**Background**

A builder of five-axis tool grinders needs a work head: a powered hollow spindle, lying level, that holds a tool blank and indexes or turns it against the wheel. The builder buys on a yearly contract and services machines at its customers' works. The maker is a precision machine shop with castings from a jobbing foundry. It can turn and grind round parts up to 300 mm in diameter, and it doesn't wind motors.

**Goals**

- Drive torque 65 N m continuous and 130 N m peak; 200 rpm rated, 250 rpm top.
- Index a 2 kg m² load by 120 degrees within 0.5 s.
- Position within 5 arcsec, repeat within 2 arcsec.
- Carry 40 kg. Tilt no more than 0.1 mrad under a 450 N m moment at the nose.
- Hold the tool against peak torque, also with power, oil and air lost. The spindle itself may then turn freely.
- Free a stuck, dry holder with at least 7.5 kN.
- Last 700,000 tool changes.
- Let the front seal be changed with the head on the machine.

**Constraints**

- 300 a year, at a works cost of at most EUR 7,000.
- At most 420 mm long, 370 mm wide over its connectors without cable plugs, and 125 kg.
- Swing 350 mm over the slide.
- Slide: four M12 screws on 260 x 76 mm; two 16 mm dowels, 224 mm apart across and 134 mm along.
- Holders: 7:24 taper size 50, with MAS 403 P50T-I pull studs. Nose: four M8 on a 100 mm circle and two on 110 mm.
- Two G3/8 coolant lines pass through, 248 mm apart and 60 mm above the slide.
- Supply: 220 V three-phase and 5 V from the machine's servo drive, 24 V for signals, oil at 2.5 MPa, air at 0.4 MPa.
- Coolant and grinding dust; IP66.

## Design

**What the loads ask**

Indexing 120 degrees in 0.5 s, half speeding up and half braking, takes 4 x 2.09 / 0.5² = 33.5 rad/s². On 2 kg m² that is 67 N m, plus the head's own rotor, so the 130 N m peak is enough. Continuous power is 65 N m x 20.9 rad/s = 1,360 W.

The wheel and payload tilt the nose with 450 N m. The largest force, though, comes from releasing the tool: the clamp must be strong enough for friction in the taper to carry 130 N m, and the release must beat that clamp and add 7.5 kN.

**No gears between motor and tool**

In a worm gear, even 0.01 mm of play at a radius of 100 mm is 21 arcsec. A belt has no such play, but it stretches, and a 130 mm servo motor beside a housing of some 250 mm round the 210 mm main bearing makes 380 mm, over the width limit. So a frameless torque motor goes round the spindle.

The bought motor has a 210 mm stator, a 70 mm stack and 44 poles, and gives 65 N m at 5.3 A. The air gap is (158 - 156.6) / 2 = 0.7 mm. The stator is shrunk into a C45 sleeve, held by eight M5 screws to a web in the housing. Heat leaves through sleeve and housing. The cost aim decides against a water jacket with its extra seals and hoses, and against a brake, which the brief doesn't need.

**One bearing for tilt, one that floats**

A preloaded pair spread along the spindle would change its preload as the motor warms it: 135 mm of steel grows 0.03 mm in 20 K. Instead one axial-radial roller bearing, 120 x 210 x 40, takes thrust and tilt behind the nose. A 61818 ball bearing only steadies the tail, and its outer ring can float 0.5 mm either way.

With 400 N of payload acting 67 mm ahead of the main bearing, that bearing sees about 477 N m. At an estimated 7,000 N m/mrad it tilts 0.07 mrad.

**Clamping hard enough for friction alone**

The holder has no drive keys here. With a pull of 15 kN, a mean taper radius of 27 mm and friction of 0.10, the taper carries 0.10 x 15,000 x 0.027 / (0.144 + 0.099) = about 167 N m. At 0.08 it is about 145.

Twenty-four disc springs, 70 x 30.5 x 3, sit in the spindle's tail as twelve nested pairs, the last 18 mm of them standing out behind it. Twelve single discs would pull half as hard and carry some 83 N m, so they lose. The stack gives 10.5 kN with no tool, 15 kN on a holder and 22 kN released. It pulls a drawbar with a bought four-petal gripper. With a holder in, only the last 2 mm of the petals' pads lie in the closing bore, at about 15,000 / 220 = 68 MPa.

Drawbar and spindle are case-hardened 16MnCr5, since discs and petals rub on them. The drawbar's weakest section, a 17.6 mm thread relief round a 10 mm bore, has 165 mm² and sees 91 MPa.

**Oil rather than air for release**

The release needs 22 + 7.5 = 29.5 kN. Air at 0.4 MPa would need a plain piston of over 300 mm, beyond what the shop can turn. Oil at 2.5 MPa on a 140 mm piston with a 50 mm rod gives 33.6 kN.

The cylinder wraps round the drawbar's tail, which keeps the head short. The piston travels 12 mm. With a holder in, 5 mm is clearance to the turning nut and 7 mm moves the drawbar, the last of them knocking the holder out. Oil draws the piston back with about 20 kN, so it stands clear of the nut while the spindle turns.

The 33.6 kN also pull the housing's ends apart. Twelve M6 screws in each cover joint and twelve M5 in the cylinder cap take 2.8 kN each; the 22 screws between spindle and bearing take 1.5 kN each.

**Reading the angle**

The absolute encoder ring has a 75 mm radius, so 5 arcsec is only 1.8 µm at its rim. On a plain seat with 0.03 mm of play it could sit 15 µm off centre, which is 41 arcsec. So it sits on a ground 15 degree cone, and nine screws draw it true within 2 µm. The servo drive maps out what remains, as it repeats every turn.

**Keeping coolant out, and the seal within reach**

A stainless flinger turns in a 0.5 mm labyrinth ahead of the front lip seal. Sealing air enters the groove between them and leaves through the drain below. The flinger's three set screws are reached by a key through that drain, and two hooks draw it off. The seal then comes out over the nose, with the head still on the slide.

A second lip seal keeps grease from the encoder, and a third shuts springs and cylinder off from it. Every cover joint has an O-ring.

**Making 300 a year**

The housing is sand cast in grey iron: 300 a year pays for a pattern but no metal mould. One 230 mm bore takes front flange, motor sleeve and rear plate, so one boring set-up lines them up. The barrel's front bore is 230 mm too, so one O-ring size serves all three cover joints. A cored pocket in the foot saves about 8 kg.

The round parts are turned, and ground where they seat or seal. The largest is 268 mm, inside the shop's limit. Cylinder barrel and cap are aluminium; in steel the barrel alone would weigh some 8.5 kg more. Motor, bearings, gripper, springs, encoder and seals are bought.

**Cables and hoses**

No cable crosses the turning joint. Power and the winding's temperature sensor share an M23 socket on the housing's side. The encoder has its own M8 socket in the rear plate's rim. Three proximity switches read a cam on the drawbar and tell empty, clamped and released apart; their leads meet in a junction box on the rear face. Two G1/4 fittings carry oil. Three G1/8 fittings carry cleaning air, sealing air reduced to 0.04 MPa by the machine, and the breather that also drains leaks.

**Assembly and service**

The stator in its sleeve enters from behind. Spindle, main bearing and front flange go in from the front as one cartridge. The rotor comes next, from behind, against strong magnets: its hub rides on the spindle for about 12 mm before the magnets meet the iron, and two M8 jacking screws let it down.

Then follow spacer, rear plate, encoder hub, locknut and encoder. The drawbar slides in through the taper, whose small end is 40.16 mm against the drawbar's 39.95. Springs and nut go on from behind, and the nut is set with a master holder. Barrel, piston, cap, cam and rear stub close the head. Springs can be renewed from the rear without disturbing bearings or encoder.

**Check against the brief**

- **Torque and speed:** 65 and 130 N m are met at the rotor. At 250 rpm the motor makes about 65 / 5.3 / 1.73 x 26.2 = 186 V, below the 220 V supply, so that speed is met without load; under load it is to be worked out from the winding's resistance and inductance, then tested. Three lip seals and a preloaded bearing take some of the torque, so the nose gets less: if the brief's figures count there, the motor must be stronger by that drag, which is to be tested, as is the motor's temperature without a jacket.
- **Indexing:** met on torque, by the working above; the time to settle is to be tested.
- **Accuracy:** to be tested, after mapping.
- **Payload and tilt:** 40 kg is met, as its 400 N are little for a roller bearing of this size, which carries tens of kN across its axis. The bearing tilts 0.07 mrad; spindle, flange and foot add to it, so the total is to be worked out against 0.1 mrad and tested.
- **Tool holding:** met by springs alone in an oily taper, at about 167 N m against 130. A very oily one leaves a tenth in hand at most, and friction between the nested discs and their force tolerance of 7.5% can take all of that, so this case is to be tested. It stays open: if the taper slips, the nose needs drive keys.
- **Knock-out:** met only with nominal springs, with about 11 kN before seal friction and an estimated 9.5 kN after. DIN 2093 allows such discs 15% more force, or 3.3 kN, which leaves 6.2 against 7.5: the stack needs a closer limit or the piston more area. It also depends on the nut being set well, as only 1 mm of travel does the work.
- **700,000 changes:** to be tested. Peened, preset springs should last one to two million; the piston's sliding O-rings are less certain, and may have to become PTFE-faced rings.
- **Seal change on the machine:** met, as the 150 mm seal passes the flange's 154 mm bore.
- **IP66:** to be tested.
- **Length and width:** met, at 378 mm of 420, and 330 mm of 370 over the power socket.
- **Mass:** met by estimate, at about 105 kg of 125; to be weighed.
- **Swing, slide, holders, nose holes, coolant and supply:** met, with the axis 175 mm over the slide, screws 260 x 76 mm, dowels 224 x 134 mm and coolant lines 248 mm apart. Whether the machine can reduce the sealing air is to be asked of the buyer.
- **Volume:** met, as the processes suit 300 a year.
- **Works cost:** not costed, so EUR 7,000 isn't shown; quotes must settle it before release. The missing jacket and brake, the cast housing and the common bore serve it.

design.py (build123d, millimetres) builds the pieces and their assembly, and ends with product, the parts list, where each made piece names the folder of its shop programs. Its other words: bodies: what moves as one, the first standing still; joins: how the copies of a body hold; joints: a tree, each at 0 in the pose drawn; flexible: thin and springy; stops: copies that meet at the end of a range; followers: pushed along until they touch; springs: their two ends; cables: drawn only; order: each copy with the way it comes from, and how far; show: about six seconds of the product at work; stands: false if it is held, hung or bolted down; mounted: what a wall, door or bench holds; part_of: the larger machine; yearly: how many are made in a year; spec: the ratings, loads, sizes and flows of such a product; drives: what moves each axis; tools: tool points with their payload. Part 1 of 2:

FILE: design.py
"""Direct-drive work head for tool grinders: hollow spindle, size 50 taper, spring clamp with hydraulic release.

The spindle's axis runs along y, nose toward -y. Round pieces are built about their own z, which points to the rear;
on them 0 degrees is the near side (+x), 90 the underside and 180 the far side.
"""
import math
from collections import namedtuple
from dataclasses import dataclass

from build123d import *


# ---------------------------------------------------------------- standard sizes and kinds of feature
Thread = namedtuple("Thread", "name d pitch core clear")
M3, M4, M5 = Thread("M3", 3, 0.5, 2.5, 3.4), Thread("M4", 4, 0.7, 3.3, 4.5), Thread("M5", 5, 0.8, 4.2, 5.5)
M6, M8, M12 = Thread("M6", 6, 1, 5, 6.6), Thread("M8", 8, 1.25, 6.8, 9), Thread("M12", 12, 1.75, 10.2, 13.5)
M8F, M20F, M90F = Thread("M8x1", 8, 1, 7, 9), Thread("M20x1.5", 20, 1.5, 18.5, 21), Thread("M90x2", 90, 2, 88, 91)
G18, G14, G38 = Thread("G1/8", 9.73, 0.907, 8.8, 10), Thread("G1/4", 13.16, 1.337, 11.8, 14), Thread("G3/8", 16.66, 1.337, 15.25, 17)  # ISO 228
cap_heads = {M3: (5.5, 2.5), M4: (7, 3), M5: (8.5, 4), M6: (10, 5)}  # ISO 4762: head, key
m4_sink, m6_sink = (8, 4.4), (11, 6.5)  # counterbores: diameter, depth
carbide_point, hss_point = 140, 118  # the mill's drills, and those of the jigs
run_out = 2  # pitches drilled below a blind thread
slip, running, shrink = 0.03, 0.05, 0.09  # ground and reamed fits, on the diameter
loose, cover_play, piston_play = 0.1, 0.16, 0.2  # wider fits, which outlast turning and anodising
cord, gland_w, gland_depth = 3, 4, 2.5  # O-rings and their grooves
dowel_d, dowel_l, dowel_slip_d = 4, 12, 4.3  # the dowels only clock; the pilots centre
FRONT, REAR = -1, 1

Groove = namedtuple("Groove", "mouth floor z w")  # from one diameter to another, from z rearward


@dataclass(frozen=True)
class Holes:
    """Like holes. Each place lies at a mouth, with its z out of the metal; with a thread, depth is the thread's."""
    places: list
    d: float
    depth: float
    thread: Thread = None
    sink: tuple = None
    through: bool = False
    reamed: bool = False
    point: float = carbide_point

    @property
    def drilled(self):
        return self.depth + (0 if self.through else run_out * self.thread.pitch if self.thread else 0.6 * self.reamed)

    @property
    def tip(self):
        return self.d / 2 * math.tan(math.radians(90 - self.point / 2))


def tapped(places, thread, depth, **more):
    return Holes(places, thread.core, depth, thread, **more)


def clearance(places, thread, depth, sink=None):
    return Holes(places, thread.clear, depth, sink=sink, through=True)


def spaced(count, first=0):
    return [first + k * 360 / count for k in range(count)]


def polar(d, angle, z=0):
    return Vector(d / 2 * math.cos(math.radians(angle)), d / 2 * math.sin(math.radians(angle)), z)


def facing(point, way):
    return Location(Plane(origin=point, z_dir=way))


def circle(d, angles, z, side):
    """Places on a pitch circle, in a face that looks to the FRONT or the REAR."""
    return [facing(polar(d, a, z), (0, 0, side)) for a in angles]


def radial(d, angles, z):
    return [facing(polar(d, a, z), polar(2, a)) for a in angles]


def o_ring_groove(d, z, inside=False):
    return Groove(d, d + (2 if inside else -2) * gland_depth, z, gland_w)


def steps(*lands):
    """A stepped outline from lands (diameter, from z, to z, chamfer in front, chamfer behind), front to rear."""
    return [point for d, z0, z1, c0, c1 in lands for point in ((d, z0, c0), (d, z1, c1))]


def chamfered(outside, inside):
    """The corners (diameter, z) of a turned piece's half section, with its chamfers cut."""
    ring, corners = outside + inside[::-1], []
    for before, (d, z, c), after in zip([ring[-1], *ring], ring, [*ring[1:], ring[0]]):
        for other in (before, after) if c else ():
            part = c / math.hypot((other[0] - d) / 2, other[1] - z)
            corners.append((d + (other[0] - d) * part, z + (other[1] - z) * part))
        if not c and (d, z) not in corners:
            corners.append((d, z))
    return corners


def half_section(outside, inside):
    with BuildSketch(Plane.XZ) as section:
        Polygon(*[(d / 2, z) for d, z in chamfered(outside, inside)][::-1], align=None)
    return section.sketch


def ring_section(outer, inner, z0, z1, c=0):
    return half_section(steps((outer, z0, z1, c, c)), steps((inner, z0, z1, c * bool(inner), c * bool(inner))))


UP, DOWN = (Align.CENTER, Align.CENTER, Align.MIN), (Align.CENTER, Align.CENTER, Align.MAX)


def recess(*grooves):
    for g in grooves:
        revolve(ring_section(max(g.mouth, g.floor), min(g.mouth, g.floor), g.z, g.z + g.w), Axis.Z, mode=Mode.SUBTRACT)


def drill(*patterns):
    for holes in patterns:
        lands = [holes.sink] if holes.sink else []
        lands += [(holes.thread.d, holes.depth)] if holes.thread else []
        lands += [(holes.d, holes.drilled)] if not (holes.thread and holes.through) else []
        tops = [0, *(depth for _, depth in lands)]
        wall = steps(*[(d, -depth, -top, 0, 0) for (d, depth), top in zip(lands, tops)][::-1])
        tool = Solid.revolve(half_section(wall, steps((0, -holes.drilled - (0 if holes.through else holes.tip), 0, 0, 0))).face(), 360, Axis.Z)
        with Locations(*holes.places):
            add(tool, mode=Mode.SUBTRACT)


# ---------------------------------------------------------------- the outside
centre_h = 175
base_w, housing_l, housing_d = 306, 166, 270
side_h, shoulder_slope, shoulder_r, housing_edge = 129, 25, 10, 1
cover_d, cover_pcd, cover_angles = 268, 250, spaced(12, 15)
flange_t, raised_d, raised_h = 20, 214, 26
flinger_d = 153
nose_d, nose_proud, mouth_d, mouth_depth = 123, 3, 79, 7
plate_t, barrel_t = 15, 30
cylinder_d, cylinder_l = 200, 43
cap_t, cap_pcd, cap_notch_w, cap_notch_depth = 12, 190, 9.5, 5.5
stub_d, stub_l = 64, 63
port_x, port_z = 124, 60
guard_y, guard_z, nozzle_y = 25, 76, 101
base_dowel_d, base_dowel_l, base_dowel_out, base_dowel_x, base_dowel_y = 16, 32, 12, 112, 16

# ---------------------------------------------------------------- bought units
main_bore, main_od, main_h, main_ring_d, main_outer_t = 120, 210, 40, 184, 12  # axial-radial bearing, size 120
main_inner_pcd, main_outer_pcd, main_sink = 135, 195, (11, 6.2)
main_inner_angles = [a for a in spaced(24) if a % 180]  # two places hold the bearing's own screws
main_jack_angles = spaced(3, 30)  # its jacking holes
main_outer_angles = [a for a in spaced(24) if a not in main_jack_angles]
tail_d, rear_od, rear_w, rear_split = 90, 115, 13, (98, 107)  # bearing 61818 and the shoulders of its rings
front_seal, rear_seal, seal_w = (125, 150), (100, 120), 12  # DIN 3760 lip seals
tail_seal, tail_seal_w = (80, 100), 7  # shuts the encoder's room off from springs and cylinder
stator_d, stator_bore, stack_l, slots, yoke_t = 210, 158, 70, 48, 8
tooth_w, tip_w, tip_t, coil_w, coil_end, winding_end = 5.2, 8.2, 1.5, 9.8, 8, 14
poles, magnet_t, magnet_w, band_t, rotor_d, rotor_seat_d, rotor_ring_pcd = 44, 4, 8.8, 0.3, 148, 130, 139  # air gap 0.7
scale_d, scale_bore, scale_w, scale_pcd, scale_angles = 150, 130, 10, 140, spaced(9)  # encoder ring
scale_cone, scale_cone_l = 15, 7  # the taper of its bore
head_l, head_h, head_w, head_gap, head_pitch, head_angle = 36, 17.2, 16.5, 0.8, 18, 140  # read head
taper_d, taper_l, taper_slope = 69.85, 101.8, 7 / 24  # ISO 7388 / MAS 403 size 50, gauge line in the nose face: a holder's flange stands 3 clear
stud_l, stud_grip_l, stud_head_d = 45, 35, 23  # the holder's pull stud, MAS 403 P50T-I with a 45 degree cone
disc_d, disc_bore, disc_t, disc_h, disc_nest, disc_sets = 70, 30.5, 3, 5.1, 2, 12  # disc springs to DIN 2093, nested in sets that stand in series
stack_fitted, stack_free = 90, disc_sets * (disc_h + (disc_nest - 1) * disc_t)
bush_bore, bush_d, bush_l, bush_flange_d, bush_flange_t = 15, 17, 9, 23, 1
switch_l, switch_gap = 40, 1

# ---------------------------------------------------------------- stations along the axis, from the housing's front face
y_raised = -flange_t - raised_h
y_nose = y_raised - nose_proud
y_front_seal = -32
y_main = -2
y_outer_ring = y_main + (main_h - main_outer_t) / 2
y_web, y_sleeve, y_stack = 40, 50, 58
y_rotor, rotor_web_t, spacer_l = 124, 12, 11
y_rear_bearing = y_rotor + rotor_web_t + spacer_l
y_encoder_hub = y_rear_bearing + rear_w
y_partition, y_head, y_scale = 175, 180, 183
y_barrel = housing_l + plate_t
y_cap = y_barrel + barrel_t + cylinder_l
y_end = y_cap + cap_t + stub_l
y_end_wall = 198  # of the encoder's room
y_tail = y_end_wall + tail_seal_w
y_petal, y_ramp, y_hook, y_drawbar, y_stop, y_spring, y_cam = 84, 86, 113, 120, 129, 133, 286.5  # without a holder
y_spring_nut = y_spring + stack_fitted
drawbar_stroke, clamped_at, knock_out, piston_gap = 11, 4, 1, 1  # a holder keeps the drawbar 4 off its stop; the last 1 pushes it out
piston_stroke = drawbar_stroke + piston_gap
y_piston = y_tail + piston_gap + piston_stroke


bed = Pos(0, 0, base_dowel_out)  # the machine's slide, into which the base dowels reach
housing_axis = Location((0, 0, centre_h), (-90, 0, 0))
axis_z = base_dowel_out + centre_h


def on_axis(y):
    return bed * housing_axis * Pos(0, 0, y)


def in_housing(places):
    return [housing_axis * place for place in places]


# ---------------------------------------------------------------- housing: z = 0 is its base, y = 0 its front face
pilot_d, web_bore = 230, 208
sleeve_pcd, sleeve_angles = 220, spaced(8, 22.5)
clock_angle, plate_clock_angle = 270, 262.5  # a dowel near the top clocks each cover
pocket_w, pocket_l, pocket_wall, pocket_r = 184, 110, 15, 8  # cored out of the foot
mount_x, mount_pitch = 130, 76
lead_z, lead_y, purge_y = 108, 149, 11  # ports in the far side

housing_front_taps = tapped(in_housing(circle(cover_pcd, cover_angles, 0, FRONT)), M6, 14)
housing_rear_taps = tapped(in_housing(circle(cover_pcd, cover_angles, housing_l, REAR)), M6, 14)
housing_front_dowel = Holes(in_housing(circle(cover_pcd, [clock_angle], 0, FRONT)), dowel_d, dowel_l / 2, reamed=True)
housing_rear_dowel = Holes(in_housing(circle(cover_pcd, [plate_clock_angle], housing_l, REAR)), dowel_d, dowel_l / 2, reamed=True)
web_holes = clearance(in_housing(circle(sleeve_pcd, sleeve_angles, y_web, FRONT)), M5, y_sleeve - y_web)
web_dowel = Holes(in_housing(circle(sleeve_pcd, [clock_angle], y_web, FRONT)), dowel_slip_d, y_sleeve - y_web, through=True)
front_ports = tapped([facing((s * port_x, 0, port_z), (0, -1, 0)) for s in (-1, 1)], G38, 13)
rear_ports = tapped([facing((s * port_x, housing_l, port_z), (0, 1, 0)) for s in (-1, 1)], G38, 13)
coolant_ways = Holes(front_ports.places, 14, housing_l, through=True)  # they feed the nozzles at the wheel
guard_taps = tapped([facing((base_w / 2, y, guard_z), (1, 0, 0)) for y in (guard_y, housing_l - guard_y)], M8, 14, point=hss_point)
nozzle_tap = tapped([facing((housing_d / 2, nozzle_y, centre_h), (1, 0, 0))], M8, 12, point=hss_point)
mount_taps = tapped([facing((s * mount_x, (housing_l + t * mount_pitch) / 2, 0), (0, 0, -1)) for s in (-1, 1) for t in (-1, 1)], M12, 26)
base_dowels = Holes([facing((base_dowel_x, base_dowel_y, 0), (0, 0, -1)), facing((-base_dowel_x, housing_l - base_dowel_y, 0), (0, 0, -1))],
                    base_dowel_d, base_dowel_l - base_dowel_out, reamed=True)
power_seat_depth, power_seat_w, power_seat_r = 2.5, 54, 10  # a milled flat for the socket's O-ring, open to the rear face
power_seat = Pos(power_seat_depth - base_w / 2, lead_y, lead_z)
power_seat_l = 2 * (housing_l - lead_y) + 2
power_port = tapped([facing(power_seat.position, (-1, 0, 0))], M20F, 14, point=hss_point)
power_way = Holes(power_port.places, M20F.core, 70, through=True)
box_l, box_w, box_h, box_pitch, box_x, box_z = 64, 22, 16, 54, -72, 24  # the switches' junction box, on the rear face
box_seat = Location((box_x, housing_l, box_z), (-90, 0, 0))
box_spots = [(s * box_pitch / 2, 0) for s in (-1, 1)]
box_taps = tapped([box_seat * Pos(x, y) for x, y in box_spots], M4, 10)
inlet_angle, inlet_seat_d, inlet_seat_w = 188, housing_d - 3, 44  # a flat for the fitting's seal
inlet_seat = housing_axis * Rot(0, 0, inlet_angle) * Pos(inlet_seat_d / 2)
purge_port = tapped(in_housing(radial(inlet_seat_d, [inlet_angle], purge_y)), G18, 9, point=hss_point)
purge_way = Holes(purge_port.places, 5, (inlet_seat_d - pilot_d) / 2 + 0.5, through=True)
housing_bore = steps((pilot_d, 0, y_web, 1, 0), (web_bore, y_web, y_sleeve, 0, 0), (pilot_d, y_sleeve, housing_l, 0, 1))


def housing_outline():
    shoulder_run = (centre_h - side_h) * math.tan(math.radians(shoulder_slope))
    with BuildSketch(Plane.XZ) as outline:
        Polygon((-base_w / 2, 0), (base_w / 2, 0), (base_w / 2, side_h), (base_w / 2 - shoulder_run, centre_h),
                (shoulder_run - base_w / 2, centre_h), (-base_w / 2, side_h), align=None)
        with Locations((0, centre_h)):
            Circle(housing_d / 2)
        fillet([v for v in outline.vertices() if 0 < v.Y < centre_h - 1], shoulder_r)
    return outline.sketch


def foot_pocket(below=0):
    with BuildPart() as pocket:
        with Locations((0, housing_l / 2, -below)):
            Box(pocket_w, pocket_l, centre_h + below, align=UP)
        with Locations(housing_axis):
            Cylinder(pilot_d / 2 + pocket_wall, housing_l, align=UP, mode=Mode.SUBTRACT)
        fillet(pocket.edges() - pocket.faces().sort_by(Axis.Z)[0].edges(), pocket_r)
    return pocket.part


def make_housing():
    with BuildPart() as housing:
        extrude(housing_outline(), housing_l, dir=(0, 1, 0))
        rims = [e for face in housing.faces().filter_by(Plane.XZ) for e in face.edges() if e.center().Z > 0]
        chamfer(rims, housing_edge)
        add(foot_pocket(), mode=Mode.SUBTRACT)
        with Locations(housing_axis):
            add(Solid.revolve(half_section(bore_outline(housing_bore), steps((0, 0, housing_l, 0, 0))).face(), 360, Axis.Z), mode=Mode.SUBTRACT)
        with Locations(inlet_seat):
            Box(housing_d - inlet_seat_d, inlet_seat_w, 2 * purge_y, align=(Align.MIN, Align.CENTER, Align.MIN), mode=Mode.SUBTRACT)
        with BuildSketch(Plane.XZ.offset(-housing_l)), Locations((power_seat.position.X - power_seat_r, lead_z)):
            SlotOverall(power_seat_w, 2 * power_seat_r, rotation=90)
        extrude(amount=power_seat_l, mode=Mode.SUBTRACT)
        drill(housing_front_taps, housing_rear_taps, housing_front_dowel, housing_rear_dowel, web_holes, web_dowel, box_taps)
        drill(front_ports, rear_ports, coolant_ways, guard_taps, nozzle_tap, mount_taps, base_dowels)
        drill(power_port, power_way, purge_port, purge_way)
    return housing.part


def bore_outline(bore):
    """A bore with its two mouths chamfered, as the outline of the room inside it."""
    (d0, z0, c0), *middle, (d1, z1, c1) = bore
    return [(d0 + 2 * c0, z0, 0), (d0, z0 + c0, 0), *middle, (d1, z1 - c1, 0), (d1 + 2 * c1, z1, 0)]


# ---------------------------------------------------------------- front flange: z = 0 on the housing
labyrinth_gap, seal_lip_t, spindle_flange_d, spindle_flange_t = 0.5, 3, 160, 13
hook_gap, hook_depth = 1.5, 2.5  # lets two hooks into the flinger's first groove, to draw it off
flange_pilot_l = y_outer_ring + main_outer_t
y_seal_lip = y_front_seal + seal_w
flange_outside = steps((raised_d, y_raised, -flange_t, 1.5, 0), (cover_d, -flange_t, 0, 1, 0.5), (pilot_d - slip, 0, flange_pilot_l, 0, 1))
flange_inside = steps((flinger_d + 2 * hook_gap, y_raised, y_raised + hook_depth, 0.3, 0),
                      (flinger_d + 2 * labyrinth_gap, y_raised + hook_depth, y_front_seal, 0.3, 0), (front_seal[1], y_front_seal, y_seal_lip, 0.8, 0),
                      (front_seal[0] + 11, y_seal_lip, y_seal_lip + seal_lip_t, 0.5, 0.5),
                      (spindle_flange_d + 4, y_seal_lip + seal_lip_t, y_main - 2, 0, 1),
                      (main_ring_d + 2, y_main - 2, y_outer_ring, 0, 0.3), (main_od, y_outer_ring, flange_pilot_l, 0, 0.6))
sump = Groove(flinger_d + 2 * labyrinth_gap, 162, y_front_seal - 7, 7)  # gathers what passes the flinger
purge_channel = Groove(pilot_d, pilot_d - 4, 4, 10)
flange_gland = o_ring_groove(pilot_d, 16.5)
purge_angle, purge_slope, purge_l = 150, 37, 54  # slanted way from the channel to the sump
purge_out = polar(2 * math.sin(math.radians(purge_slope)), purge_angle, math.cos(math.radians(purge_slope)))
purge_lead = 8  # the drill meets the channel's edge this far before its floor
flange_purge = Holes([facing(polar(purge_channel.floor, purge_angle, purge_channel.z + 2) + purge_out * purge_lead, purge_out)], 5, purge_l + purge_lead, point=hss_point)
y_drain = sump.z + 2
flange_drain = Holes(radial(raised_d, [90], y_drain), 3, (raised_d - sump.mouth) / 2 - 2, through=True)  # also passes the key to the flinger's set screws
grease_angle, grease_d, y_grease = 172.5, 3, -flange_t / 2  # from a nipple in the far side to the grease hole of the bearing's outer ring
grease_tap = tapped(radial(cover_d, [grease_angle], y_grease), M6, 7, point=hss_point)
grease_way = Holes(grease_tap.places, grease_d, (cover_d - main_outer_pcd) / 2 + 2, point=hss_point)
grease_riser = Holes(circle(main_outer_pcd, [grease_angle], y_outer_ring, REAR), grease_d, y_outer_ring - y_grease + 2)
flange_holes = clearance(circle(cover_pcd, cover_angles, -flange_t, FRONT), M6, flange_t, m6_sink)
flange_taps = tapped(circle(main_outer_pcd, main_outer_angles, y_outer_ring, REAR), M6, 11)
flange_dowel = Holes(circle(cover_pcd, [clock_angle], 0, REAR), dowel_slip_d, 7)


def make_front_flange():
    with BuildPart() as flange:
        revolve(half_section(flange_outside, flange_inside), Axis.Z)
        recess(sump, purge_channel, flange_gland)
        drill(flange_holes, flange_taps, flange_dowel, flange_purge, flange_drain, grease_tap, grease_way, grease_riser)
    return flange.part


# ---------------------------------------------------------------- spindle: z = 0 at the nose face
relief_d, relief_slope_l, gripper_d, stop_bore, spring_bore = 48, 7, 40, 36, 73  # the petals open into the relief; its slope lets the air sweep it out
shank_d, flinger_w, locknut_w, lead_in, rotor_pcd, rotor_angles = 119, 13, 12, 2, 105, spaced(8, 22.5)
z_flange = y_main - spindle_flange_t - y_nose
z_main, z_rotor, z_locknut = y_main - y_nose, y_rotor - y_nose, y_scale - y_nose
z_flinger, z_seal_track = nose_proud + flinger_w, z_locknut + locknut_w + 2
spindle_l, z_ramp = y_tail - y_nose, y_ramp - y_nose
taper_mouth_d, taper_small_d = (taper_d - z * taper_slope for z in (mouth_depth, taper_l))
spindle_outside = [*steps((nose_d - loose, 0, z_flinger, 0.8, 0), (front_seal[0], z_flinger + lead_in, z_flange, 0, 0),
                          (spindle_flange_d, z_flange, z_main, 1, 0.5), (main_bore, z_main, z_main + main_h, 0, 0)),
                   *steps((shank_d, z_main + main_h + lead_in, z_rotor, 0, 1), (tail_d, z_rotor, z_seal_track, 0, 1.5), (tail_seal[0], z_seal_track, spindle_l, 0, 1.2))]
spindle_inside = [*steps((mouth_d, 0, mouth_depth, 0.3, 0)), (taper_mouth_d, mouth_depth, 0), (taper_small_d, taper_l, 0),
                  *steps((relief_d, taper_l + relief_slope_l, z_ramp - (relief_d - gripper_d) / 2, 0, 0), (gripper_d, z_ramp, y_stop - y_nose, 0, 0),
                         (stop_bore, y_stop - y_nose, y_spring - y_nose, 0, 0.5), (spring_bore, y_spring - y_nose, spindle_l, 0, 0.5))]  # behind the taper
spindle_reliefs = [Groove(main_bore, main_bore - 1, z_main, 3), Groove(tail_d, tail_d - 1, z_rotor, 3), Groove(tail_d, tail_d - 3, z_locknut - 3, 4)]
nose_taps = tapped(circle(100, spaced(4), 0, FRONT) + circle(110, spaced(2, 135), 0, FRONT), M8, 16)
spindle_bearing_taps = tapped(circle(main_inner_pcd, main_inner_angles, z_flange, FRONT), M6, spindle_flange_t, through=True)
spindle_rotor_taps = tapped(circle(rotor_pcd, rotor_angles, z_rotor, REAR), M6, 13, point=hss_point)
spindle_dowel = Holes(circle(rotor_pcd, [clock_angle], z_rotor, REAR), dowel_slip_d, 7, point=hss_point)


def make_spindle():
    with BuildPart() as spindle:
        revolve(half_section(spindle_outside, spindle_inside), Axis.Z)
        recess(*spindle_reliefs)
        drill(nose_taps, spindle_bearing_taps, spindle_rotor_taps, spindle_dowel)
    return spindle.part


# ---------------------------------------------------------------- flinger: z = 0 at its face
flinger_outside = steps((flinger_d, 0, flinger_w, 0.3, 0.3))
flinger_inside = steps((nose_d, 0, flinger_w, 0.3, 0.6))
flinger_grooves = [Groove(flinger_d, flinger_d - 4, z, 1.5) for z in (1, 4)]  # labyrinth
flinger_angles, flinger_screw_l = spaced(3, 90), 12  # it slides onto the nose, and comes off for a change of the seal
flinger_taps = tapped(radial(flinger_d, flinger_angles, y_drain - y_raised), M4, (flinger_d - nose_d) / 2 + 0.2, through=True)


def make_flinger():
    with BuildPart() as flinger:
        revolve(half_section(flinger_outside, flinger_inside), Axis.Z)
        recess(*flinger_grooves)
        drill(flinger_taps)
    return flinger.part


# ---------------------------------------------------------------- stator sleeve: z = 0 on the housing's web
sleeve_l, earth_angle = 90, 122
sleeve_outside = steps((pilot_d - loose, 0, sleeve_l, 1, 0.5))  # the stator swells it by half of this play
sleeve_inside = steps((stator_d - 6, 0, y_stack - y_sleeve, 0.5, 0.5), (stator_d, y_stack - y_sleeve, sleeve_l, 0, 0.8))
sleeve_taps = tapped(circle(sleeve_pcd, sleeve_angles, 0, FRONT), M5, 12)
sleeve_dowel = Holes(circle(sleeve_pcd, [clock_angle], 0, FRONT), dowel_d, dowel_l / 2, reamed=True)
earth_tap = tapped(circle(sleeve_pcd, [earth_angle], sleeve_l, REAR), M4, 9, point=hss_point)


def make_stator_sleeve():
    with BuildPart() as sleeve:
        revolve(half_section(sleeve_outside, sleeve_inside), Axis.Z)
        drill(sleeve_taps, sleeve_dowel, earth_tap)
    return sleeve.part


# ---------------------------------------------------------------- rotor hub: z = 0 on the spindle's step
# The rotor goes in last, from behind: its hub rides on the spindle's shank for 12 mm before the magnets meet the stator's iron.
rotor_bore, hub_bore = tail_d + loose, tail_d + slip  # the bearing's journal sets the shaft's size
guide_bore, guide_lead = shank_d + 0.3, 12
z_magnet = y_stack - y_rotor
z_collar, z_guide = z_magnet + stack_l, -stack_l - guide_lead
rotor_outside = steps((rotor_seat_d - running, z_guide, z_collar, 1, 0), (rotor_d + 7, z_collar, rotor_web_t, 0.3, 1))
rotor_inside = steps((guide_bore, z_guide, 0, 1, 0), (rotor_bore, 0, rotor_web_t, 0.6, 0.4))
rotor_ring_holes = clearance(circle(rotor_ring_pcd, cover_angles, rotor_web_t, REAR), M4, rotor_web_t - z_collar, m4_sink)
rotor_jack_taps = tapped(circle(rotor_pcd, spaced(2), rotor_web_t, REAR), M8, rotor_web_t, through=True)  # let it down against the magnets' pull, and draw it out
rotor_holes = clearance(circle(rotor_pcd, rotor_angles, rotor_web_t, REAR), M6, rotor_web_t, m6_sink)
rotor_dowel = Holes(circle(rotor_pcd, [clock_angle], rotor_web_t, REAR), dowel_d, rotor_web_t, through=True, reamed=True)


def make_rotor_hub():
    with BuildPart() as hub:
        revolve(half_section(rotor_outside, rotor_inside), Axis.Z)
        drill(rotor_holes, rotor_dowel, rotor_ring_holes, rotor_jack_taps)
    return hub.part


# ---------------------------------------------------------------- spacer, locknut and encoder hub: z = 0 at their front faces
abutment_d = rear_split[0] - 0.5  # touches the inner ring only
spacer_outside = steps((abutment_d + 6, 0, spacer_l, 0.5, 3))
spacer_inside = steps((tail_d + 0.2, 0, spacer_l, 0.4, 0.4))


def make_spacer():
    with BuildPart() as spacer:
        revolve(half_section(spacer_outside, spacer_inside), Axis.Z)
    return spacer.part


locknut_d = 112
locknut_outside = steps((locknut_d, 0, locknut_w, 1, 1))
locknut_inside = steps((M90F.d, 0, locknut_w, 0.3, 0.3))
locknut_pin_holes = Holes(circle((locknut_d + M90F.d) / 2, spaced(4, 45), locknut_w, REAR), 5, 6)  # for a face spanner
locknut_taps = tapped(radial(locknut_d, spaced(2), 7), M5, (locknut_d - M90F.d) / 2 + 0.2, through=True)


def make_locknut():
    with BuildPart() as nut:
        revolve(half_section(locknut_outside, locknut_inside), Axis.Z)
        drill(locknut_pin_holes, locknut_taps)
    return nut.part


# The ring sits without play on a cone. Once the locknut is tight, its nine screws draw it true within 2 microns; the drive maps the error that is left.
hub_flange_t, hub_cone_l, scale_draw = 5, 4, 1
z_scale = y_scale - y_encoder_hub
z_hub_face = z_scale - scale_draw


def cone_d(z):
    """The diameter of the ring's seat, z behind the ring's front face."""
    return scale_bore + 2 * (scale_cone_l - z) * math.tan(math.radians(scale_cone))


encoder_hub_outside = [(abutment_d, 0, 0.3), (abutment_d, 1, 0),
                       *steps((rear_seal[0], 4, z_hub_face - hub_flange_t, 0, 0), (scale_d - 2, z_hub_face - hub_flange_t, z_hub_face, 0.5, 0.5)),
                       (cone_d(-scale_draw), z_hub_face, 0), (cone_d(hub_cone_l), z_scale + hub_cone_l, 0.5)]
encoder_hub_inside = steps((hub_bore, 0, z_scale, 0.5, 0.5), (locknut_d + 6, z_scale, z_scale + hub_cone_l, 0, 0.5))
encoder_hub_taps = tapped(circle(scale_pcd, scale_angles, z_hub_face, REAR), M3, hub_flange_t, through=True)


def make_encoder_hub():
    with BuildPart() as hub:
        revolve(half_section(encoder_hub_outside, encoder_hub_inside), Axis.Z)
        drill(encoder_hub_taps)
    return hub.part


# ---------------------------------------------------------------- partition plate: z = 0 on the housing
boss_d, plate_pilot_l, bearing_float = 140, 9, 0.5  # the outer ring may float either way
retainer_t, retainer_pcd, retainer_angles = 4, 127, spaced(6)
barrel_angles, socket_angle = spaced(12, 7.5), 180
z_boss, z_partition = y_rear_bearing - bearing_float - housing_l, y_partition - housing_l
z_bearing_lip = z_boss + rear_w + 2 * bearing_float
plate_outside = steps((boss_d, z_boss, -plate_pilot_l, 0.5, 0), (pilot_d - slip, -plate_pilot_l, 0, 1, 0),
                      (cover_d, 0, plate_t, 0.5, 0.7), (pilot_d - cover_play, plate_t, plate_t + plate_pilot_l, 0, 1))
plate_inside = steps((rear_od, z_boss, z_bearing_lip, 0.6, 0), (rear_split[1] + 2, z_bearing_lip, z_partition - seal_w, 0.3, 0.3),
                     (rear_seal[1], z_partition - seal_w, z_partition, 0, 0.8), (pilot_d - 12, z_partition, plate_t + plate_pilot_l, 0, 0.8))
plate_glands = [o_ring_groove(pilot_d, -2.5 - gland_w), o_ring_groove(pilot_d, plate_t + 2.5)]
bracket_l, bracket_w, bracket_t, bracket_pitch, bracket_travel, bracket_r = 70, 22, y_head - y_partition, 54, 2, 4
bracket_at = Rot(0, 0, head_angle) * Pos(scale_d / 2 + head_gap + bracket_w / 2)
bracket_spots = [(0, s * bracket_pitch / 2) for s in (-1, 1)]
plate_holes = clearance(circle(cover_pcd, cover_angles, plate_t, REAR), M6, plate_t, m6_sink)
plate_barrel_taps = tapped(circle(cover_pcd, barrel_angles, plate_t, REAR), M6, plate_t, through=True)
plate_retainer_taps = tapped(circle(retainer_pcd, retainer_angles, z_boss, FRONT), M4, 10)
plate_bracket_taps = tapped([bracket_at * Pos(x, y, z_partition) for x, y in bracket_spots], M4, 9)
plate_front_dowel = Holes(circle(cover_pcd, [plate_clock_angle], 0, FRONT), dowel_slip_d, 7)
plate_rear_dowel = Holes(circle(cover_pcd, [clock_angle], plate_t, REAR), dowel_d, dowel_l / 2, reamed=True)
signal_port = tapped(radial(cover_d, [socket_angle], plate_t / 2), M8F, 8, sink=(13, 0.5))  # the encoder's socket, beside the read head
signal_way = Holes(signal_port.places, M8F.core, 29, through=True)
lead_pocket = Holes(circle(196, [socket_angle], z_partition, REAR), 20, 6, point=180)  # room for the lead's bend


def make_partition_plate():
    with BuildPart() as plate:
        revolve(half_section(plate_outside, plate_inside), Axis.Z)
        recess(*plate_glands)
        drill(plate_holes, plate_barrel_taps, plate_retainer_taps, plate_bracket_taps, plate_front_dowel, plate_rear_dowel)
        drill(signal_port, signal_way, lead_pocket)
    return plate.part


retainer_outside = steps((boss_d, -retainer_t, 0, 0.5, 0.5))
retainer_inside = steps((rear_split[1] + 2, -retainer_t, 0, 0.5, 0.3))
retainer_holes = clearance(circle(retainer_pcd, retainer_angles, -retainer_t, FRONT), M4, retainer_t)


def make_retainer():
    with BuildPart() as retainer:
        revolve(half_section(retainer_outside, retainer_inside), Axis.Z)
        drill(retainer_holes)
    return retainer.part


head_spots = [(0, s * head_pitch / 2) for s in (-1, 1)]
bracket_taps = tapped([Pos(x, y, bracket_t) for x, y in head_spots], M3, bracket_t, through=True)


def make_head_bracket():
    with BuildPart() as bracket:
        with BuildSketch():
            RectangleRounded(bracket_w, bracket_l, bracket_r)
            with Locations(*bracket_spots):
                SlotCenterToCenter(bracket_travel, M4.clear, mode=Mode.SUBTRACT)
        extrude(amount=bracket_t)
        drill(bracket_taps)
    return bracket.part


# ---------------------------------------------------------------- drawbar: z = 0 at its front face
stem_d, air_bore, tail_bore = disc_bore - 0.5, 10, 8  # the stem guides all discs; its bore carries the air that cleans the taper
nut_recess_l, nut_flange_t, nut_boss_d, nut_boss_l, nut_flats, nut_setting = 3, 16, 30, 6, 27, 2
cam_l, thread_l, gripper_thread_l = 18, 34, 16
y_air_room, y_bush = y_end - 3, 306  # in the rear stub
z_stop, z_thread = y_stop - y_drawbar, y_spring_nut + nut_recess_l - nut_setting - y_drawbar
drawbar_l = y_air_room - 1 - y_drawbar
drawbar_outside = steps((gripper_d - running, 0, z_stop, 1, 0.3), (stem_d, z_stop, z_thread, 0, 1), (M20F.d, z_thread, z_thread + thread_l, 0, 0.9),
                        (bush_bore - running, z_thread + thread_l, drawbar_l, 0, 0.6))
drawbar_inside = steps((0, 0, drawbar_l, 0, 0))
drawbar_gland = o_ring_groove(gripper_d, (z_stop - gland_w) / 2)  # keeps coolant out of the springs
drawbar_relief = Groove(M20F.d, 17.6, z_thread, 3)
gripper_tap = tapped([facing((0, 0, 0), (0, 0, FRONT))], M20F, gripper_thread_l + 4)
drawbar_way = Holes(gripper_tap.places, air_bore, 114)
tail_way = Holes([facing((0, 0, drawbar_l), (0, 0, REAR))], tail_bore, drawbar_l - drawbar_way.depth)
tail_flats, tail_flats_l = 13, 12  # for a spanner, and for the cam's set screw
z_tail_flats = y_cam + tail_flats_l / 2 - y_drawbar


def make_drawbar():
    with BuildPart() as drawbar:
        revolve(half_section(drawbar_outside, drawbar_inside), Axis.Z)
        recess(drawbar_gland, drawbar_relief)
        drill(gripper_tap, drawbar_way, tail_way)
        with Locations((0, 0, z_tail_flats)), PolarLocations(tail_flats / 2, 2):
            Box(bush_bore, bush_bore, tail_flats_l, align=(Align.MIN, Align.CENTER, Align.CENTER), mode=Mode.SUBTRACT)
    return drawbar.part


# The disc springs give 10.5 kN on the stop, 15 kN on a holder and 22 kN released; an oily taper then carries over 150 N m.
# Spring nut: z = 0 at the springs' hardened seat. Its recess stands clear of the stem's end, and it is set with a master holder for the knock-out
nut_l = nut_flange_t + nut_boss_l
spring_nut_outside = steps((disc_d + 2, 0, nut_flange_t, 0.3, 0.5), (nut_boss_d, nut_flange_t, nut_l, 0, 0.8))
spring_nut_inside = steps((stem_d + 1, 0, nut_recess_l, 0.5, 1), (M20F.d, nut_recess_l, nut_l, 0.3, 0.3))
nut_flats_l = nut_boss_l - 0.5


def make_spring_nut():
    with BuildPart() as nut:
        revolve(half_section(spring_nut_outside, spring_nut_inside), Axis.Z)
        with Locations((0, 0, nut_l)), PolarLocations(nut_flats / 2, 2, 90):
            Box(nut_boss_d, nut_boss_d, nut_flats_l, align=(Align.MIN, Align.CENTER, Align.MAX), mode=Mode.SUBTRACT)
    return nut.part


# switch cam: z = 0 at its front face; it is set along the drawbar's flat
cam_d, cam_w, cam_hub_d = 40, 6, 26
cam_outside = steps((cam_hub_d, 0, cam_l - cam_w, 0.5, 0), (cam_d, cam_l - cam_w, cam_l, 0.3, 0.3))
cam_inside = steps((bush_bore, 0, cam_l, 0.4, 0.4))
cam_tap = tapped(radial(cam_hub_d, [0], tail_flats_l / 2), M5, (cam_hub_d - bush_bore) / 2 + 0.5, through=True)


def make_switch_cam():
    with BuildPart() as cam:
        revolve(half_section(cam_outside, cam_inside), Axis.Z)
        drill(cam_tap)
    return cam.part


# ---------------------------------------------------------------- release piston: z = 0 at its skirt's front end
# Double acting: oil at 2.5 MPa pushes 33.6 kN, 11 kN more than the springs take, and draws it back with 20 kN.
cylinder_bore, skirt_d, skirt_bore, rod_d, rod_bore, oil_bar = 140, 96, 76, 50, 37, 25
skirt_l, stop_d, stop_t, piston_t, piston_l = 20, 108, 1, 8, 50  # it stops on a land close to where it pushes, so that its flexing costs no stroke
release_force = round(math.pi / 4 * (cylinder_bore ** 2 - rod_d ** 2) * oil_bar / 10, -2)
z_push = y_spring_nut + nut_flange_t + piston_gap - y_piston
z_piston_back = skirt_l + stop_t + piston_t
piston_outside = steps((skirt_d - piston_play, 0, skirt_l, 1.2, 0), (stop_d, skirt_l, skirt_l + stop_t, 0.3, 0),
                       (cylinder_bore - piston_play, skirt_l + stop_t, z_piston_back, 0.5, 0.5), (rod_d - piston_play, z_piston_back, piston_l, 0, 1))
piston_inside = steps((skirt_bore, 0, z_push, 0.5, 0), (rod_bore, z_push, piston_l, 0.5, 0.5))
piston_gland = o_ring_groove(cylinder_bore, z_piston_back - (piston_t + gland_w) / 2)


def make_release_piston():
    with BuildPart() as piston:
        revolve(half_section(piston_outside, piston_inside), Axis.Z)
        recess(piston_gland)
    return piston.part


# ---------------------------------------------------------------- rear barrel, the cylinder's body: z = 0 on the partition plate
barrel_l, z_end_wall, z_throat = barrel_t + cylinder_l, y_end_wall - y_barrel, y_tail - y_barrel
z_floor = y_piston + skirt_l - piston_stroke - y_barrel
barrel_outside = steps((cover_d, 0, barrel_t, 0.7, 1), (cylinder_d, barrel_t, barrel_l, 0, 0.5))
barrel_inside = steps((pilot_d, 0, z_end_wall, 1, 0), (tail_seal[1], z_end_wall, z_throat, 0.6, 0), (skirt_d, z_throat, z_floor, 0.3, 0.6),
                      (cylinder_bore, z_floor, barrel_l, 0, 1))
skirt_gland = o_ring_groove(skirt_d, z_floor - 2 - gland_w, inside=True)
oil_gallery = Groove(cylinder_bore, cylinder_bore + 8, z_floor, 2.5)  # ahead of the piston's seal
leak_sump = Groove(skirt_d, skirt_d + 8, z_throat + 1.5, 6)
barrel_holes = clearance(circle(cover_pcd, barrel_angles, barrel_t, REAR), M6, barrel_t, m6_sink)
barrel_cap_taps = tapped(circle(cap_pcd, cover_angles, barrel_l, REAR), M5, 15)
oil_seat, air_seat, oil_way_d, return_angle, vent_angle = (25, 1.2), (16, 1.5), 6, 180, 90  # spot faces for the fittings
return_port = tapped(radial(cylinder_d, [return_angle], z_floor), G14, 15, sink=oil_seat)
return_way = Holes(return_port.places, oil_way_d, (cylinder_d - oil_gallery.floor) / 2 + 1.5)
vent_port = tapped(radial(cylinder_d, [vent_angle], barrel_t + 12), G18, 9, sink=air_seat)  # breather and leak drain of the springs' room
vent_slope, vent_l = 16, 52  # slanted way from the port to the sump
vent_out = polar(2 * math.cos(math.radians(vent_slope)), vent_angle, math.sin(math.radians(vent_slope)))
vent_way = Holes([facing(vent_port.places[0].position + Vector(0, 0, 1.5), vent_out)], 4, vent_l, point=hss_point)
cap_dowel_pcd = 180
barrel_front_dowel = Holes(circle(cover_pcd, [clock_angle], 0, FRONT), dowel_slip_d, 7, point=hss_point)
barrel_rear_dowel = Holes(circle(cap_dowel_pcd, [clock_angle], barrel_l, REAR), dowel_d, dowel_l / 2, reamed=True)


def make_rear_barrel():
    with BuildPart() as barrel:
        revolve(half_section(barrel_outside, barrel_inside), Axis.Z)
        recess(skirt_gland, oil_gallery, leak_sump)
        drill(barrel_holes, barrel_cap_taps, barrel_front_dowel, barrel_rear_dowel)
        drill(return_port, return_way, vent_port, vent_way)
    return barrel.part


# ---------------------------------------------------------------- blue cap: z = 0 on the barrel
cap_pad_d, cap_pad_t, oil_room_d, oil_room_depth, stub_pilot_l = 150, 5, 126, 1, 7.5
stub_pcd, stub_angles, release_pcd, release_angle = 76, spaced(4, 22.5), 116, 247.5  # the port lies high, so that air bleeds out
z_piston_stop, z_pad = y_piston + z_piston_back - y_cap, cap_t + cap_pad_t
z_oil_room, z_stub_seat = z_piston_stop + oil_room_depth, z_pad - stub_pilot_l - 0.5
cap_outside = steps((cylinder_bore - cover_play, z_piston_stop, 0, 0.5, 0), (cylinder_d, 0, cap_t, 0.5, 0.7), (cap_pad_d, cap_t, z_pad, 0, 1))
cap_inside = steps((oil_room_d, z_piston_stop, z_oil_room, 0.3, 0), (rod_d, z_oil_room, z_stub_seat, 0.6, 0.5), (stub_d, z_stub_seat, z_pad, 0, 0.8))
cap_gland = o_ring_groove(cylinder_bore, (z_piston_stop - gland_w) / 2)
cap_rod_gland = o_ring_groove(rod_d, z_oil_room + 2.5, inside=True)
cap_holes = clearance(circle(cap_pcd, cover_angles, cap_t - cap_notch_depth, REAR), M5, cap_t - cap_notch_depth)
cap_stub_taps = tapped(circle(stub_pcd, stub_angles, z_pad, REAR), M4, 10.5)
release_port = tapped(circle(release_pcd, [release_angle], z_pad, REAR), G14, 14)
release_way = Holes(release_port.places, oil_way_d, z_pad - z_oil_room, through=True, point=180)
cap_dowel = Holes(circle(cap_dowel_pcd, [clock_angle], 0, FRONT), dowel_slip_d, 7, point=hss_point)


def make_cylinder_cap():
    with BuildPart() as cap:
        revolve(half_section(cap_outside, cap_inside), Axis.Z)
        recess(cap_gland, cap_rod_gland)
        with BuildSketch(Plane.XY.offset(cap_t)), PolarLocations(cap_pcd / 2 + cap_notch_w / 2, len(cover_angles), cover_angles[0]):
            SlotCenterToCenter(cap_notch_w, cap_notch_w)
        extrude(amount=-cap_notch_depth, mode=Mode.SUBTRACT)
        drill(cap_holes, cap_stub_taps, release_port, release_way, cap_dowel)
    return cap.part


# ---------------------------------------------------------------- rear stub: z = 0 on the cap's pad
stub_flange_d, stub_flange_t, stub_bore, blast_angle = 88, 7, 48, 180
y_stub = y_cap + z_pad
z_stub_end, z_stub_floor, z_air_room = y_end - y_stub, y_bush + bush_flange_t - y_stub, y_air_room - y_stub
stub_outside = steps((stub_d - cover_play, -stub_pilot_l, 0, 0.5, 0), (stub_flange_d, 0, stub_flange_t, 0.5, 0.5), (stub_d, stub_flange_t, z_stub_end, 0, 1.5))
stub_inside = steps((rod_d + 2, -stub_pilot_l, 0, 0.5, 0), (stub_bore, 0, z_stub_floor, 0.5, 0), (bush_d, z_stub_floor, z_stub_floor + bush_l, 0.5, 0),
                    (bush_d - 0.2, z_stub_floor + bush_l, z_air_room, 0, 0), (0, z_air_room, z_stub_end, 0, 0))
stub_gland = o_ring_groove(stub_d, -(stub_pilot_l + gland_w) / 2)
stub_holes = clearance(circle(stub_pcd, stub_angles, stub_flange_t, REAR), M4, stub_flange_t)
# Each switch reads an edge of the cam. Its front edge reaches "holder" at 3 of the drawbar's travel and "released" at 10.7; its rear edge leaves "closed" at 5.
# Empty or missed (0): closed alone. Clamped (4): closed and holder, and only then may the spindle work. Released (11): released alone.
z_cam_front, z_cam_rear = y_cam + cam_l - cam_w - y_stub, y_cam + cam_l - y_stub
switch_stations = {90: z_cam_front - (drawbar_stroke - 0.3), 135: z_cam_front - (clamped_at - 1), 180: z_cam_rear - (clamped_at + 1)}  # released, holder, closed
switch_taps = tapped([radial(stub_d, [a], z)[0] for a, z in switch_stations.items()], M8F, (stub_d - stub_bore) / 2 + 0.5, sink=air_seat, through=True)
blast_port = tapped(radial(stub_d, [blast_angle], z_air_room - 7.5), G18, 9, sink=air_seat)  # cleaning air, into the drawbar's end
blast_way = Holes(blast_port.places, 4, (stub_d - bush_d) / 2 + 0.5, through=True)


def make_rear_stub():
    with BuildPart() as stub:
        revolve(half_section(stub_outside, stub_inside), Axis.Z)
        recess(stub_gland)
        drill(stub_holes, switch_taps, blast_port, blast_way)
    return stub.part


# ---------------------------------------------------------------- bought: gripper, disc springs and bush
petal_angles, petal_slot, pad_l, waist_d, petal_tail_d, tip_bore, hook_l = spaced(4), 4, 8, 34, 37, 18.5, 5.5
core_d, neck_d, garter_wire, petal_swing = 30, 24, 2, 8
y_stud = y_nose + taper_l
y_core = y_stud + stud_l - knock_out + drawbar_stroke
z_hook, z_grip = y_hook - y_petal, y_stud + stud_grip_l + clamped_at - y_petal
hook_bore = neck_d + 0.4
garter_groove = Groove(petal_tail_d, petal_tail_d - 2 * garter_wire, z_hook + 2.3, garter_wire + 0.2)
z_garter = garter_groove.z + garter_groove.w / 2
pivot_d = hook_bore * math.cos(math.pi / len(petal_angles) - math.asin(petal_slot / hook_bore))  # each petal rocks on its hook's corners
petal_outside = steps((gripper_d - running, 0, pad_l, 1, 0), (waist_d, pad_l + 3, 15, 0, 0), (petal_tail_d, 20, z_hook + hook_l, 0, 0.3))
petal_inside = [(tip_bore + 7.5, 0, 0),
                *steps((tip_bore, 3.75, z_grip - (stud_head_d - tip_bore) / 2, 0, 0), (stud_head_d + 1, z_grip + 0.5, 18, 0, 0), (core_d + 0.5, 22.5, z_hook, 0, 0)),
                (hook_bore, z_hook, 0), (hook_bore + 2, z_hook + hook_l, 0)]


def make_gripper_petal():
    with BuildPart() as petal:
        revolve(half_section(petal_outside, petal_inside), Axis.Z)
        recess(garter_groove)
        with Locations(Rot(0, 0, -45) * Pos(petal_slot / 2, petal_slot / 2)):
            Box(gripper_d, gripper_d, z_hook + hook_l, align=Align.MIN, mode=Mode.INTERSECT)
    return petal.part


def make_gripper_core():
    """z = 0 on the drawbar; its face knocks the holder free."""
    z_face, z_neck = y_core - y_drawbar, y_hook - y_drawbar
    with BuildPart() as core:
        revolve(half_section(steps((core_d, z_face, z_neck, 0.5, 0.3), (neck_d, z_neck, 0, 0, 0), (M20F.d, 0, gripper_thread_l, 0, 0.9)),
                             steps((tail_bore, z_face, gripper_thread_l, 0, 0))), Axis.Z)
        extrude(hexagon(10, z_face), 9, mode=Mode.SUBTRACT)
    return core.part


def make_garter_spring():
    """A ring of coiled wire, stretched round the petals' tails."""
    with BuildPart() as garter:
        Torus((garter_groove.floor + garter_wire) / 2, garter_wire / 2)
    return garter.part


def make_disc_spring_stack():
    """Sets of nested discs, rim to rim; they meet on narrow lands."""
    pitch, set_t, land = stack_fitted / disc_sets, disc_nest * disc_t, 1
    rise = pitch - set_t
    with BuildPart() as pair:
        outside = [(disc_d, 0, 0), (disc_d, set_t, 0), (disc_bore + land, pitch, 0), (disc_d, pitch + rise, 0), (disc_d, 2 * pitch, 0)]
        inside = [(disc_d - land, 0, 0), (disc_bore, rise, 0), (disc_bore, pitch + set_t, 0), (disc_d - land, 2 * pitch, 0)]
        revolve(half_section(outside, inside), Axis.Z)
    with BuildPart() as stack:
        with Locations(*[(0, 0, 2 * pitch * k) for k in range(disc_sets // 2)]):
            add(pair.part)
    return stack.part


def make_tail_bush():
    with BuildPart() as bush:
        revolve(half_section(steps((bush_flange_d, 0, bush_flange_t, 0, 0), (bush_d, bush_flange_t, bush_l, 0, 0.4)), steps((bush_bore, 0, bush_l, 0.5, 0))), Axis.Z)
    return bush.part


# ---------------------------------------------------------------- bought: bearings, seals, motor, encoder
main_race_d, main_cage_t = 156, 5
z_outer_ring = y_outer_ring - y_main
main_inner_holes = Holes(circle(main_inner_pcd, main_inner_angles, main_h, REAR), 7, main_h, sink=main_sink, through=True)
main_outer_holes = Holes(circle(main_outer_pcd, main_outer_angles, z_outer_ring + main_outer_t, REAR), 7, main_outer_t, through=True)


def make_main_bearing_inner():
    with BuildPart() as ring:
        revolve(ring_section(main_ring_d, main_bore, 0, main_h, 0.6), Axis.Z)
        recess(Groove(main_ring_d, main_ring_d - 4, z_outer_ring - main_cage_t, main_outer_t + 2 * main_cage_t),
               Groove(main_ring_d, main_race_d - slip, z_outer_ring - slip / 2, main_outer_t + slip))
        drill(main_inner_holes)
    return ring.part


def make_main_bearing_outer():
    with BuildPart() as ring:
        revolve(ring_section(main_od, main_race_d, z_outer_ring, z_outer_ring + main_outer_t, 0.6), Axis.Z)
        drill(main_outer_holes, tapped(circle(main_outer_pcd, main_jack_angles, z_outer_ring + main_outer_t, REAR), M8, main_outer_t, through=True))
        drill(Holes(circle(main_outer_pcd, [grease_angle], z_outer_ring, FRONT), grease_d, main_outer_t / 2 + 2),
              Holes(radial(main_outer_pcd, [grease_angle], main_h / 2), grease_d - 1, (main_outer_pcd - main_race_d) / 2 + 0.5, through=True))
    return ring.part


ball_row_r, ball_row_d = (tail_d + rear_od) / 4, 7.1


def make_rear_bearing_inner():
    with BuildPart() as ring:
        revolve(ring_section(rear_split[0], tail_d, 0, rear_w, 0.6), Axis.Z)
        with Locations((0, 0, rear_w / 2)):
            Torus(ball_row_r, ball_row_d / 2)
    return ring.part


def make_rear_bearing_outer():
    with BuildPart() as ring:
        revolve(ring_section(rear_od, rear_split[1], 0, rear_w, 0.6), Axis.Z)
        with Locations((0, 0, rear_w / 2)):
            Torus(ball_row_r, (ball_row_d + slip) / 2, mode=Mode.SUBTRACT)
    return ring.part


def make_lip_seal(shaft, bore, w=seal_w):
    """Open toward z = 0; its lip is drawn 0.2 into the shaft."""
    with BuildPart() as seal:
        with BuildSketch(Plane.XZ):
            r, R = shaft / 2, bore / 2
            Polygon((R, 0), (R, w - 0.6), (R - 0.6, w), (r + 1, w), (r + 1, 6), (r - 0.2, 3), (r + 1, 1.5), (r + 3.5, 1.5),
                    (r + 3.5, w - 2.5), (R - 2.5, w - 2.5), (R - 2.5, 0), align=None)
        revolve(axis=Axis.Z)
    return seal.part


slot_floor_r, coil_r = stator_d / 2 - yoke_t, stator_bore / 2 + tip_t + 1
sensor_d, sensor_l, sensor_angle, winding_pcd = 3, 7, 138, 179
sensor_pocket = Holes(circle(winding_pcd, [sensor_angle], stack_l + winding_end, REAR), sensor_d + 0.1, sensor_l - 1, point=180)

def make_stator():
    with BuildPart() as stator:
        with BuildSketch():
            Circle((stator_d + shrink) / 2)
            Circle(slot_floor_r, mode=Mode.SUBTRACT)
            with PolarLocations(stator_bore / 2 - 0.5, slots):
                Rectangle(slot_floor_r - stator_bore / 2 + 1, tooth_w, align=(Align.MIN, Align.CENTER))
                Rectangle(tip_t + 0.5, tip_w, align=(Align.MIN, Align.CENTER))
            Circle(stator_bore / 2, mode=Mode.SUBTRACT)
        extrude(amount=stack_l)
    return stator.part


def make_stator_winding():
    with BuildPart() as coil:
        with BuildSketch(Plane.YZ.offset(coil_r)), Locations((0, stack_l / 2)):
            RectangleRounded(coil_w, stack_l + 2 * coil_end, coil_w / 2 - 1)
            Rectangle(tooth_w, stack_l, mode=Mode.SUBTRACT)
        extrude(amount=slot_floor_r - 1 - coil_r)
    with BuildPart() as winding:
        with PolarLocations(0, slots):
            add(coil.part)
        revolve(ring_section(winding_pcd + 12, winding_pcd - 12, stack_l + coil_end - 1, stack_l + winding_end, 1), Axis.Z)  # potted connections
        drill(sensor_pocket)
    return winding.part


rotor_ring_taps = tapped(circle(rotor_ring_pcd, cover_angles, stack_l, REAR), M4, 11)


def make_rotor():
    """A steel ring with north and south magnets in turn, under a band."""
    with BuildPart() as rotor:
        with BuildSketch():
            Circle(rotor_d / 2 + magnet_t + band_t)
            Circle(rotor_d / 2 + magnet_t, mode=Mode.SUBTRACT)
            with PolarLocations((rotor_d + magnet_t) / 2, poles):
                Rectangle(magnet_t + band_t, magnet_w)
            Circle(rotor_d / 2)
            Circle(rotor_seat_d / 2, mode=Mode.SUBTRACT)
        extrude(amount=stack_l)
        chamfer([e for e in rotor.edges().filter_by(GeomType.CIRCLE) if e.radius < rotor_ring_pcd / 2], 0.6)
        drill(rotor_ring_taps)
    return rotor.part


scale_holes = clearance(circle(scale_pcd, scale_angles, scale_w, REAR), M3, scale_w, (6, 3.2))
head_holes = clearance([Pos(x, y, head_w) for x, y in head_spots], M3, head_w, (6, 4.5))
head_back = Pos(head_h - bracket_w / 2, 0, head_w / 2)
head_socket = Holes([facing(head_back.position, (1, 0, 0))], 5, 4, point=180)


def make_encoder_ring():
    with BuildPart() as ring:
        revolve(half_section(steps((scale_d, 0, scale_w, 0.5, 0.5)), [(cone_d(0), 0, 0), *steps((scale_bore, scale_cone_l, scale_w, 0, 0.5))]), Axis.Z)
        drill(scale_holes)
    return ring.part


def make_read_head():
    with BuildPart() as head:
        with Locations(((head_h - bracket_w) / 2, 0, 0)):
            Box(head_h, head_l, head_w, align=UP)
        chamfer(head.edges().filter_by(Axis.Z).group_by(Axis.X)[-1], 2)
        drill(head_holes, head_socket)
    return head.part


# ---------------------------------------------------------------- bought: electrics and fittings
def make_pin(d, length, end):
    with BuildPart() as pin:
        revolve(half_section(steps((d, 0, length, end, end)), steps((0, 0, length, 0, 0))), Axis.Z)
    return pin.part


def hexagon(flats, z=0):
    with BuildSketch(Plane.XY.offset(z)) as sketch:
        RegularPolygon(flats / 2, 6, major_radius=False)
    return sketch.sketch


lug_t, lug_reach, wire_d = 0.8, 15, 3


def make_earth_lug():
    with BuildPart() as lug:
        with BuildSketch():
            Circle(4)
            Rectangle(4, lug_reach, align=(Align.CENTER, Align.MIN))
            Circle(2.15, mode=Mode.SUBTRACT)
        extrude(amount=lug_t)
        with Locations((0, lug_reach, 2.5)):
            Cylinder(2.3, 7, rotation=(-90, 0, 0), align=DOWN)
    return lug.part


Socket = namedtuple("Socket", "thread thread_l flats hex_h d h pins")
power_socket = Socket(M20F, 10, 27, 7, 23, 26, 8)
signal_socket = Socket(M8F, 6, 11, 4, 8, 13, 8)


def make_socket(s):
    with BuildPart() as socket:
        Cylinder(s.thread.d / 2, s.thread_l, align=DOWN)
        extrude(hexagon(s.flats), s.hex_h)
        Cylinder(s.d / 2, s.h, align=UP)
        with Locations((0, 0, s.h)):
            Cylinder(0.38 * s.d, s.h / 2, align=DOWN, mode=Mode.SUBTRACT)
        with Locations((0, 0, s.h / 2)):
            with Locations((0.38 * s.d, 0)):
                Box(0.12 * s.d, 0.12 * s.d, s.h / 2, align=UP)  # key
            with PolarLocations(0.23 * s.d, s.pins):
                Cylinder(0.035 * s.d, s.h / 3, align=UP)
    return socket.part


head_plug_w, head_plug_reach, switch_plug_l, switch_plug_thread_l = 7, 10, 28, 6


def make_head_plug():
    """Angled; its lead leaves along y."""
    with BuildPart() as plug:
        with Locations((0, head_plug_reach, 0)):
            Box(head_plug_w, head_plug_reach + 4, head_plug_w, align=(Align.MIN, Align.MAX, Align.CENTER))
        chamfer(plug.edges().filter_by(Axis.Y), 0.8)
        Cylinder(head_socket.d / 2, head_socket.depth, rotation=(0, -90, 0), align=UP)
    return plug.part


def make_switch_plug():
    with BuildPart() as plug:
        revolve(half_section(steps((10, 0, 11, 0.4, 0.4), (9, 11, switch_plug_l, 0, 2)),
                             steps((M8F.d, 0, switch_plug_thread_l, 0, 0), (0, switch_plug_thread_l, switch_plug_l, 0, 0))), Axis.Z)
    return plug.part


box_holes = clearance([Pos(x, y, box_h) for x, y in box_spots], M4, box_h, m4_sink)
box_leads, box_lead_h, box_socket_x = (19, 12, 5), 6, -13
fitting_thread_l, oil_thread_l, nipple_thread_l = 6, 12, 5


def make_switch_box():
    with BuildPart() as box:
        with BuildSketch():
            RectangleRounded(box_l, box_w, 3)
        extrude(amount=box_h)
        with Locations(*[(x, 0, box_h) for x in box_leads]):
            Cylinder(wire_d / 2 + 1, box_lead_h, align=UP)
        with Locations((box_socket_x, 0, box_h)):
            add(make_socket(Socket(M12, 1, 13, 2, 12, 13, 5)))
        drill(box_holes)
    return box.part


def make_grease_nipple():
    with BuildPart() as nipple:
        extrude(hexagon(7), 3)
        Cylinder(M6.d / 2, nipple_thread_l, align=DOWN)
        drill(Holes([Pos(0, 0, 3)], 2, 3 + nipple_thread_l, sink=(5, 1), through=True))
    return nipple.part


def make_oil_fitting():
    with BuildPart() as fitting:
        revolve(half_section(steps((G14.d, -oil_thread_l, 0, 0.8, 0), (18.9, 0, 2, 0, 0), (14, 2, 23, 0, 0)), steps((0, -oil_thread_l, 23, 0, 0))), Axis.Z)
        extrude(hexagon(19, 2), 5)
        extrude(hexagon(17, 10), 14)
        drill(Holes([Pos(0, 0, 24)], oil_way_d, 24 + oil_thread_l, sink=(8, 14), through=True))
    return fitting.part


def make_air_fitting():
    with BuildPart() as fitting:
        extrude(hexagon(13), 5)
        revolve(half_section(steps((G18.d, -fitting_thread_l, 0, 0.5, 0), (12, 0, 15, 0, 0.8), (8, 15, 16.5, 0, 0), (11, 16.5, 18, 0, 0.4)), steps((0, -fitting_thread_l, 18, 0, 0))), Axis.Z)
        drill(Holes([Pos(0, 0, 18)], 4, 18 + fitting_thread_l, sink=(6, 15), through=True))
    return fitting.part


# ---------------------------------------------------------------- bought: fasteners
def make_cap_screw(thread, length):
    head, key = cap_heads[thread]
    with BuildPart() as screw:
        revolve(half_section(steps((thread.d, -length, 0, thread.d / 10, 0), (head, 0, thread.d, 0, thread.d / 10)), steps((0, -length, thread.d, 0, 0))), Axis.Z)
        extrude(hexagon(key, thread.d), -0.55 * thread.d, mode=Mode.SUBTRACT)
    return screw.part


def make_set_screw(thread, length):
    with BuildPart() as screw:
        revolve(half_section(steps((thread.d, -length, 0, 0.12 * thread.d, 0)), steps((0, -length, 0, 0, 0))), Axis.Z)
        extrude(hexagon(thread.d / 2), -0.39 * length, mode=Mode.SUBTRACT)
    return screw.part


def make_nut(thread, flats, height):
    with BuildPart() as nut:
        extrude(hexagon(flats), height)
        revolve(half_section(steps((1.16 * flats, 0, height, 0.08 * flats, 0.08 * flats)), steps((thread.d, 0, height, 0, 0))), Axis.Z, mode=Mode.INTERSECT)
    return nut.part


washer_t, lock_washer_t, sealing_nut_h = 0.8, 0.5, 6.5


def make_washer(outer, t):
    with BuildPart() as washer:
        revolve(ring_section(outer, 4.3, 0, t), Axis.Z)
    return washer.part


def make_o_ring(bore):
    with BuildPart() as ring:
        Torus((bore + cord) / 2, cord / 2)
    return ring.part
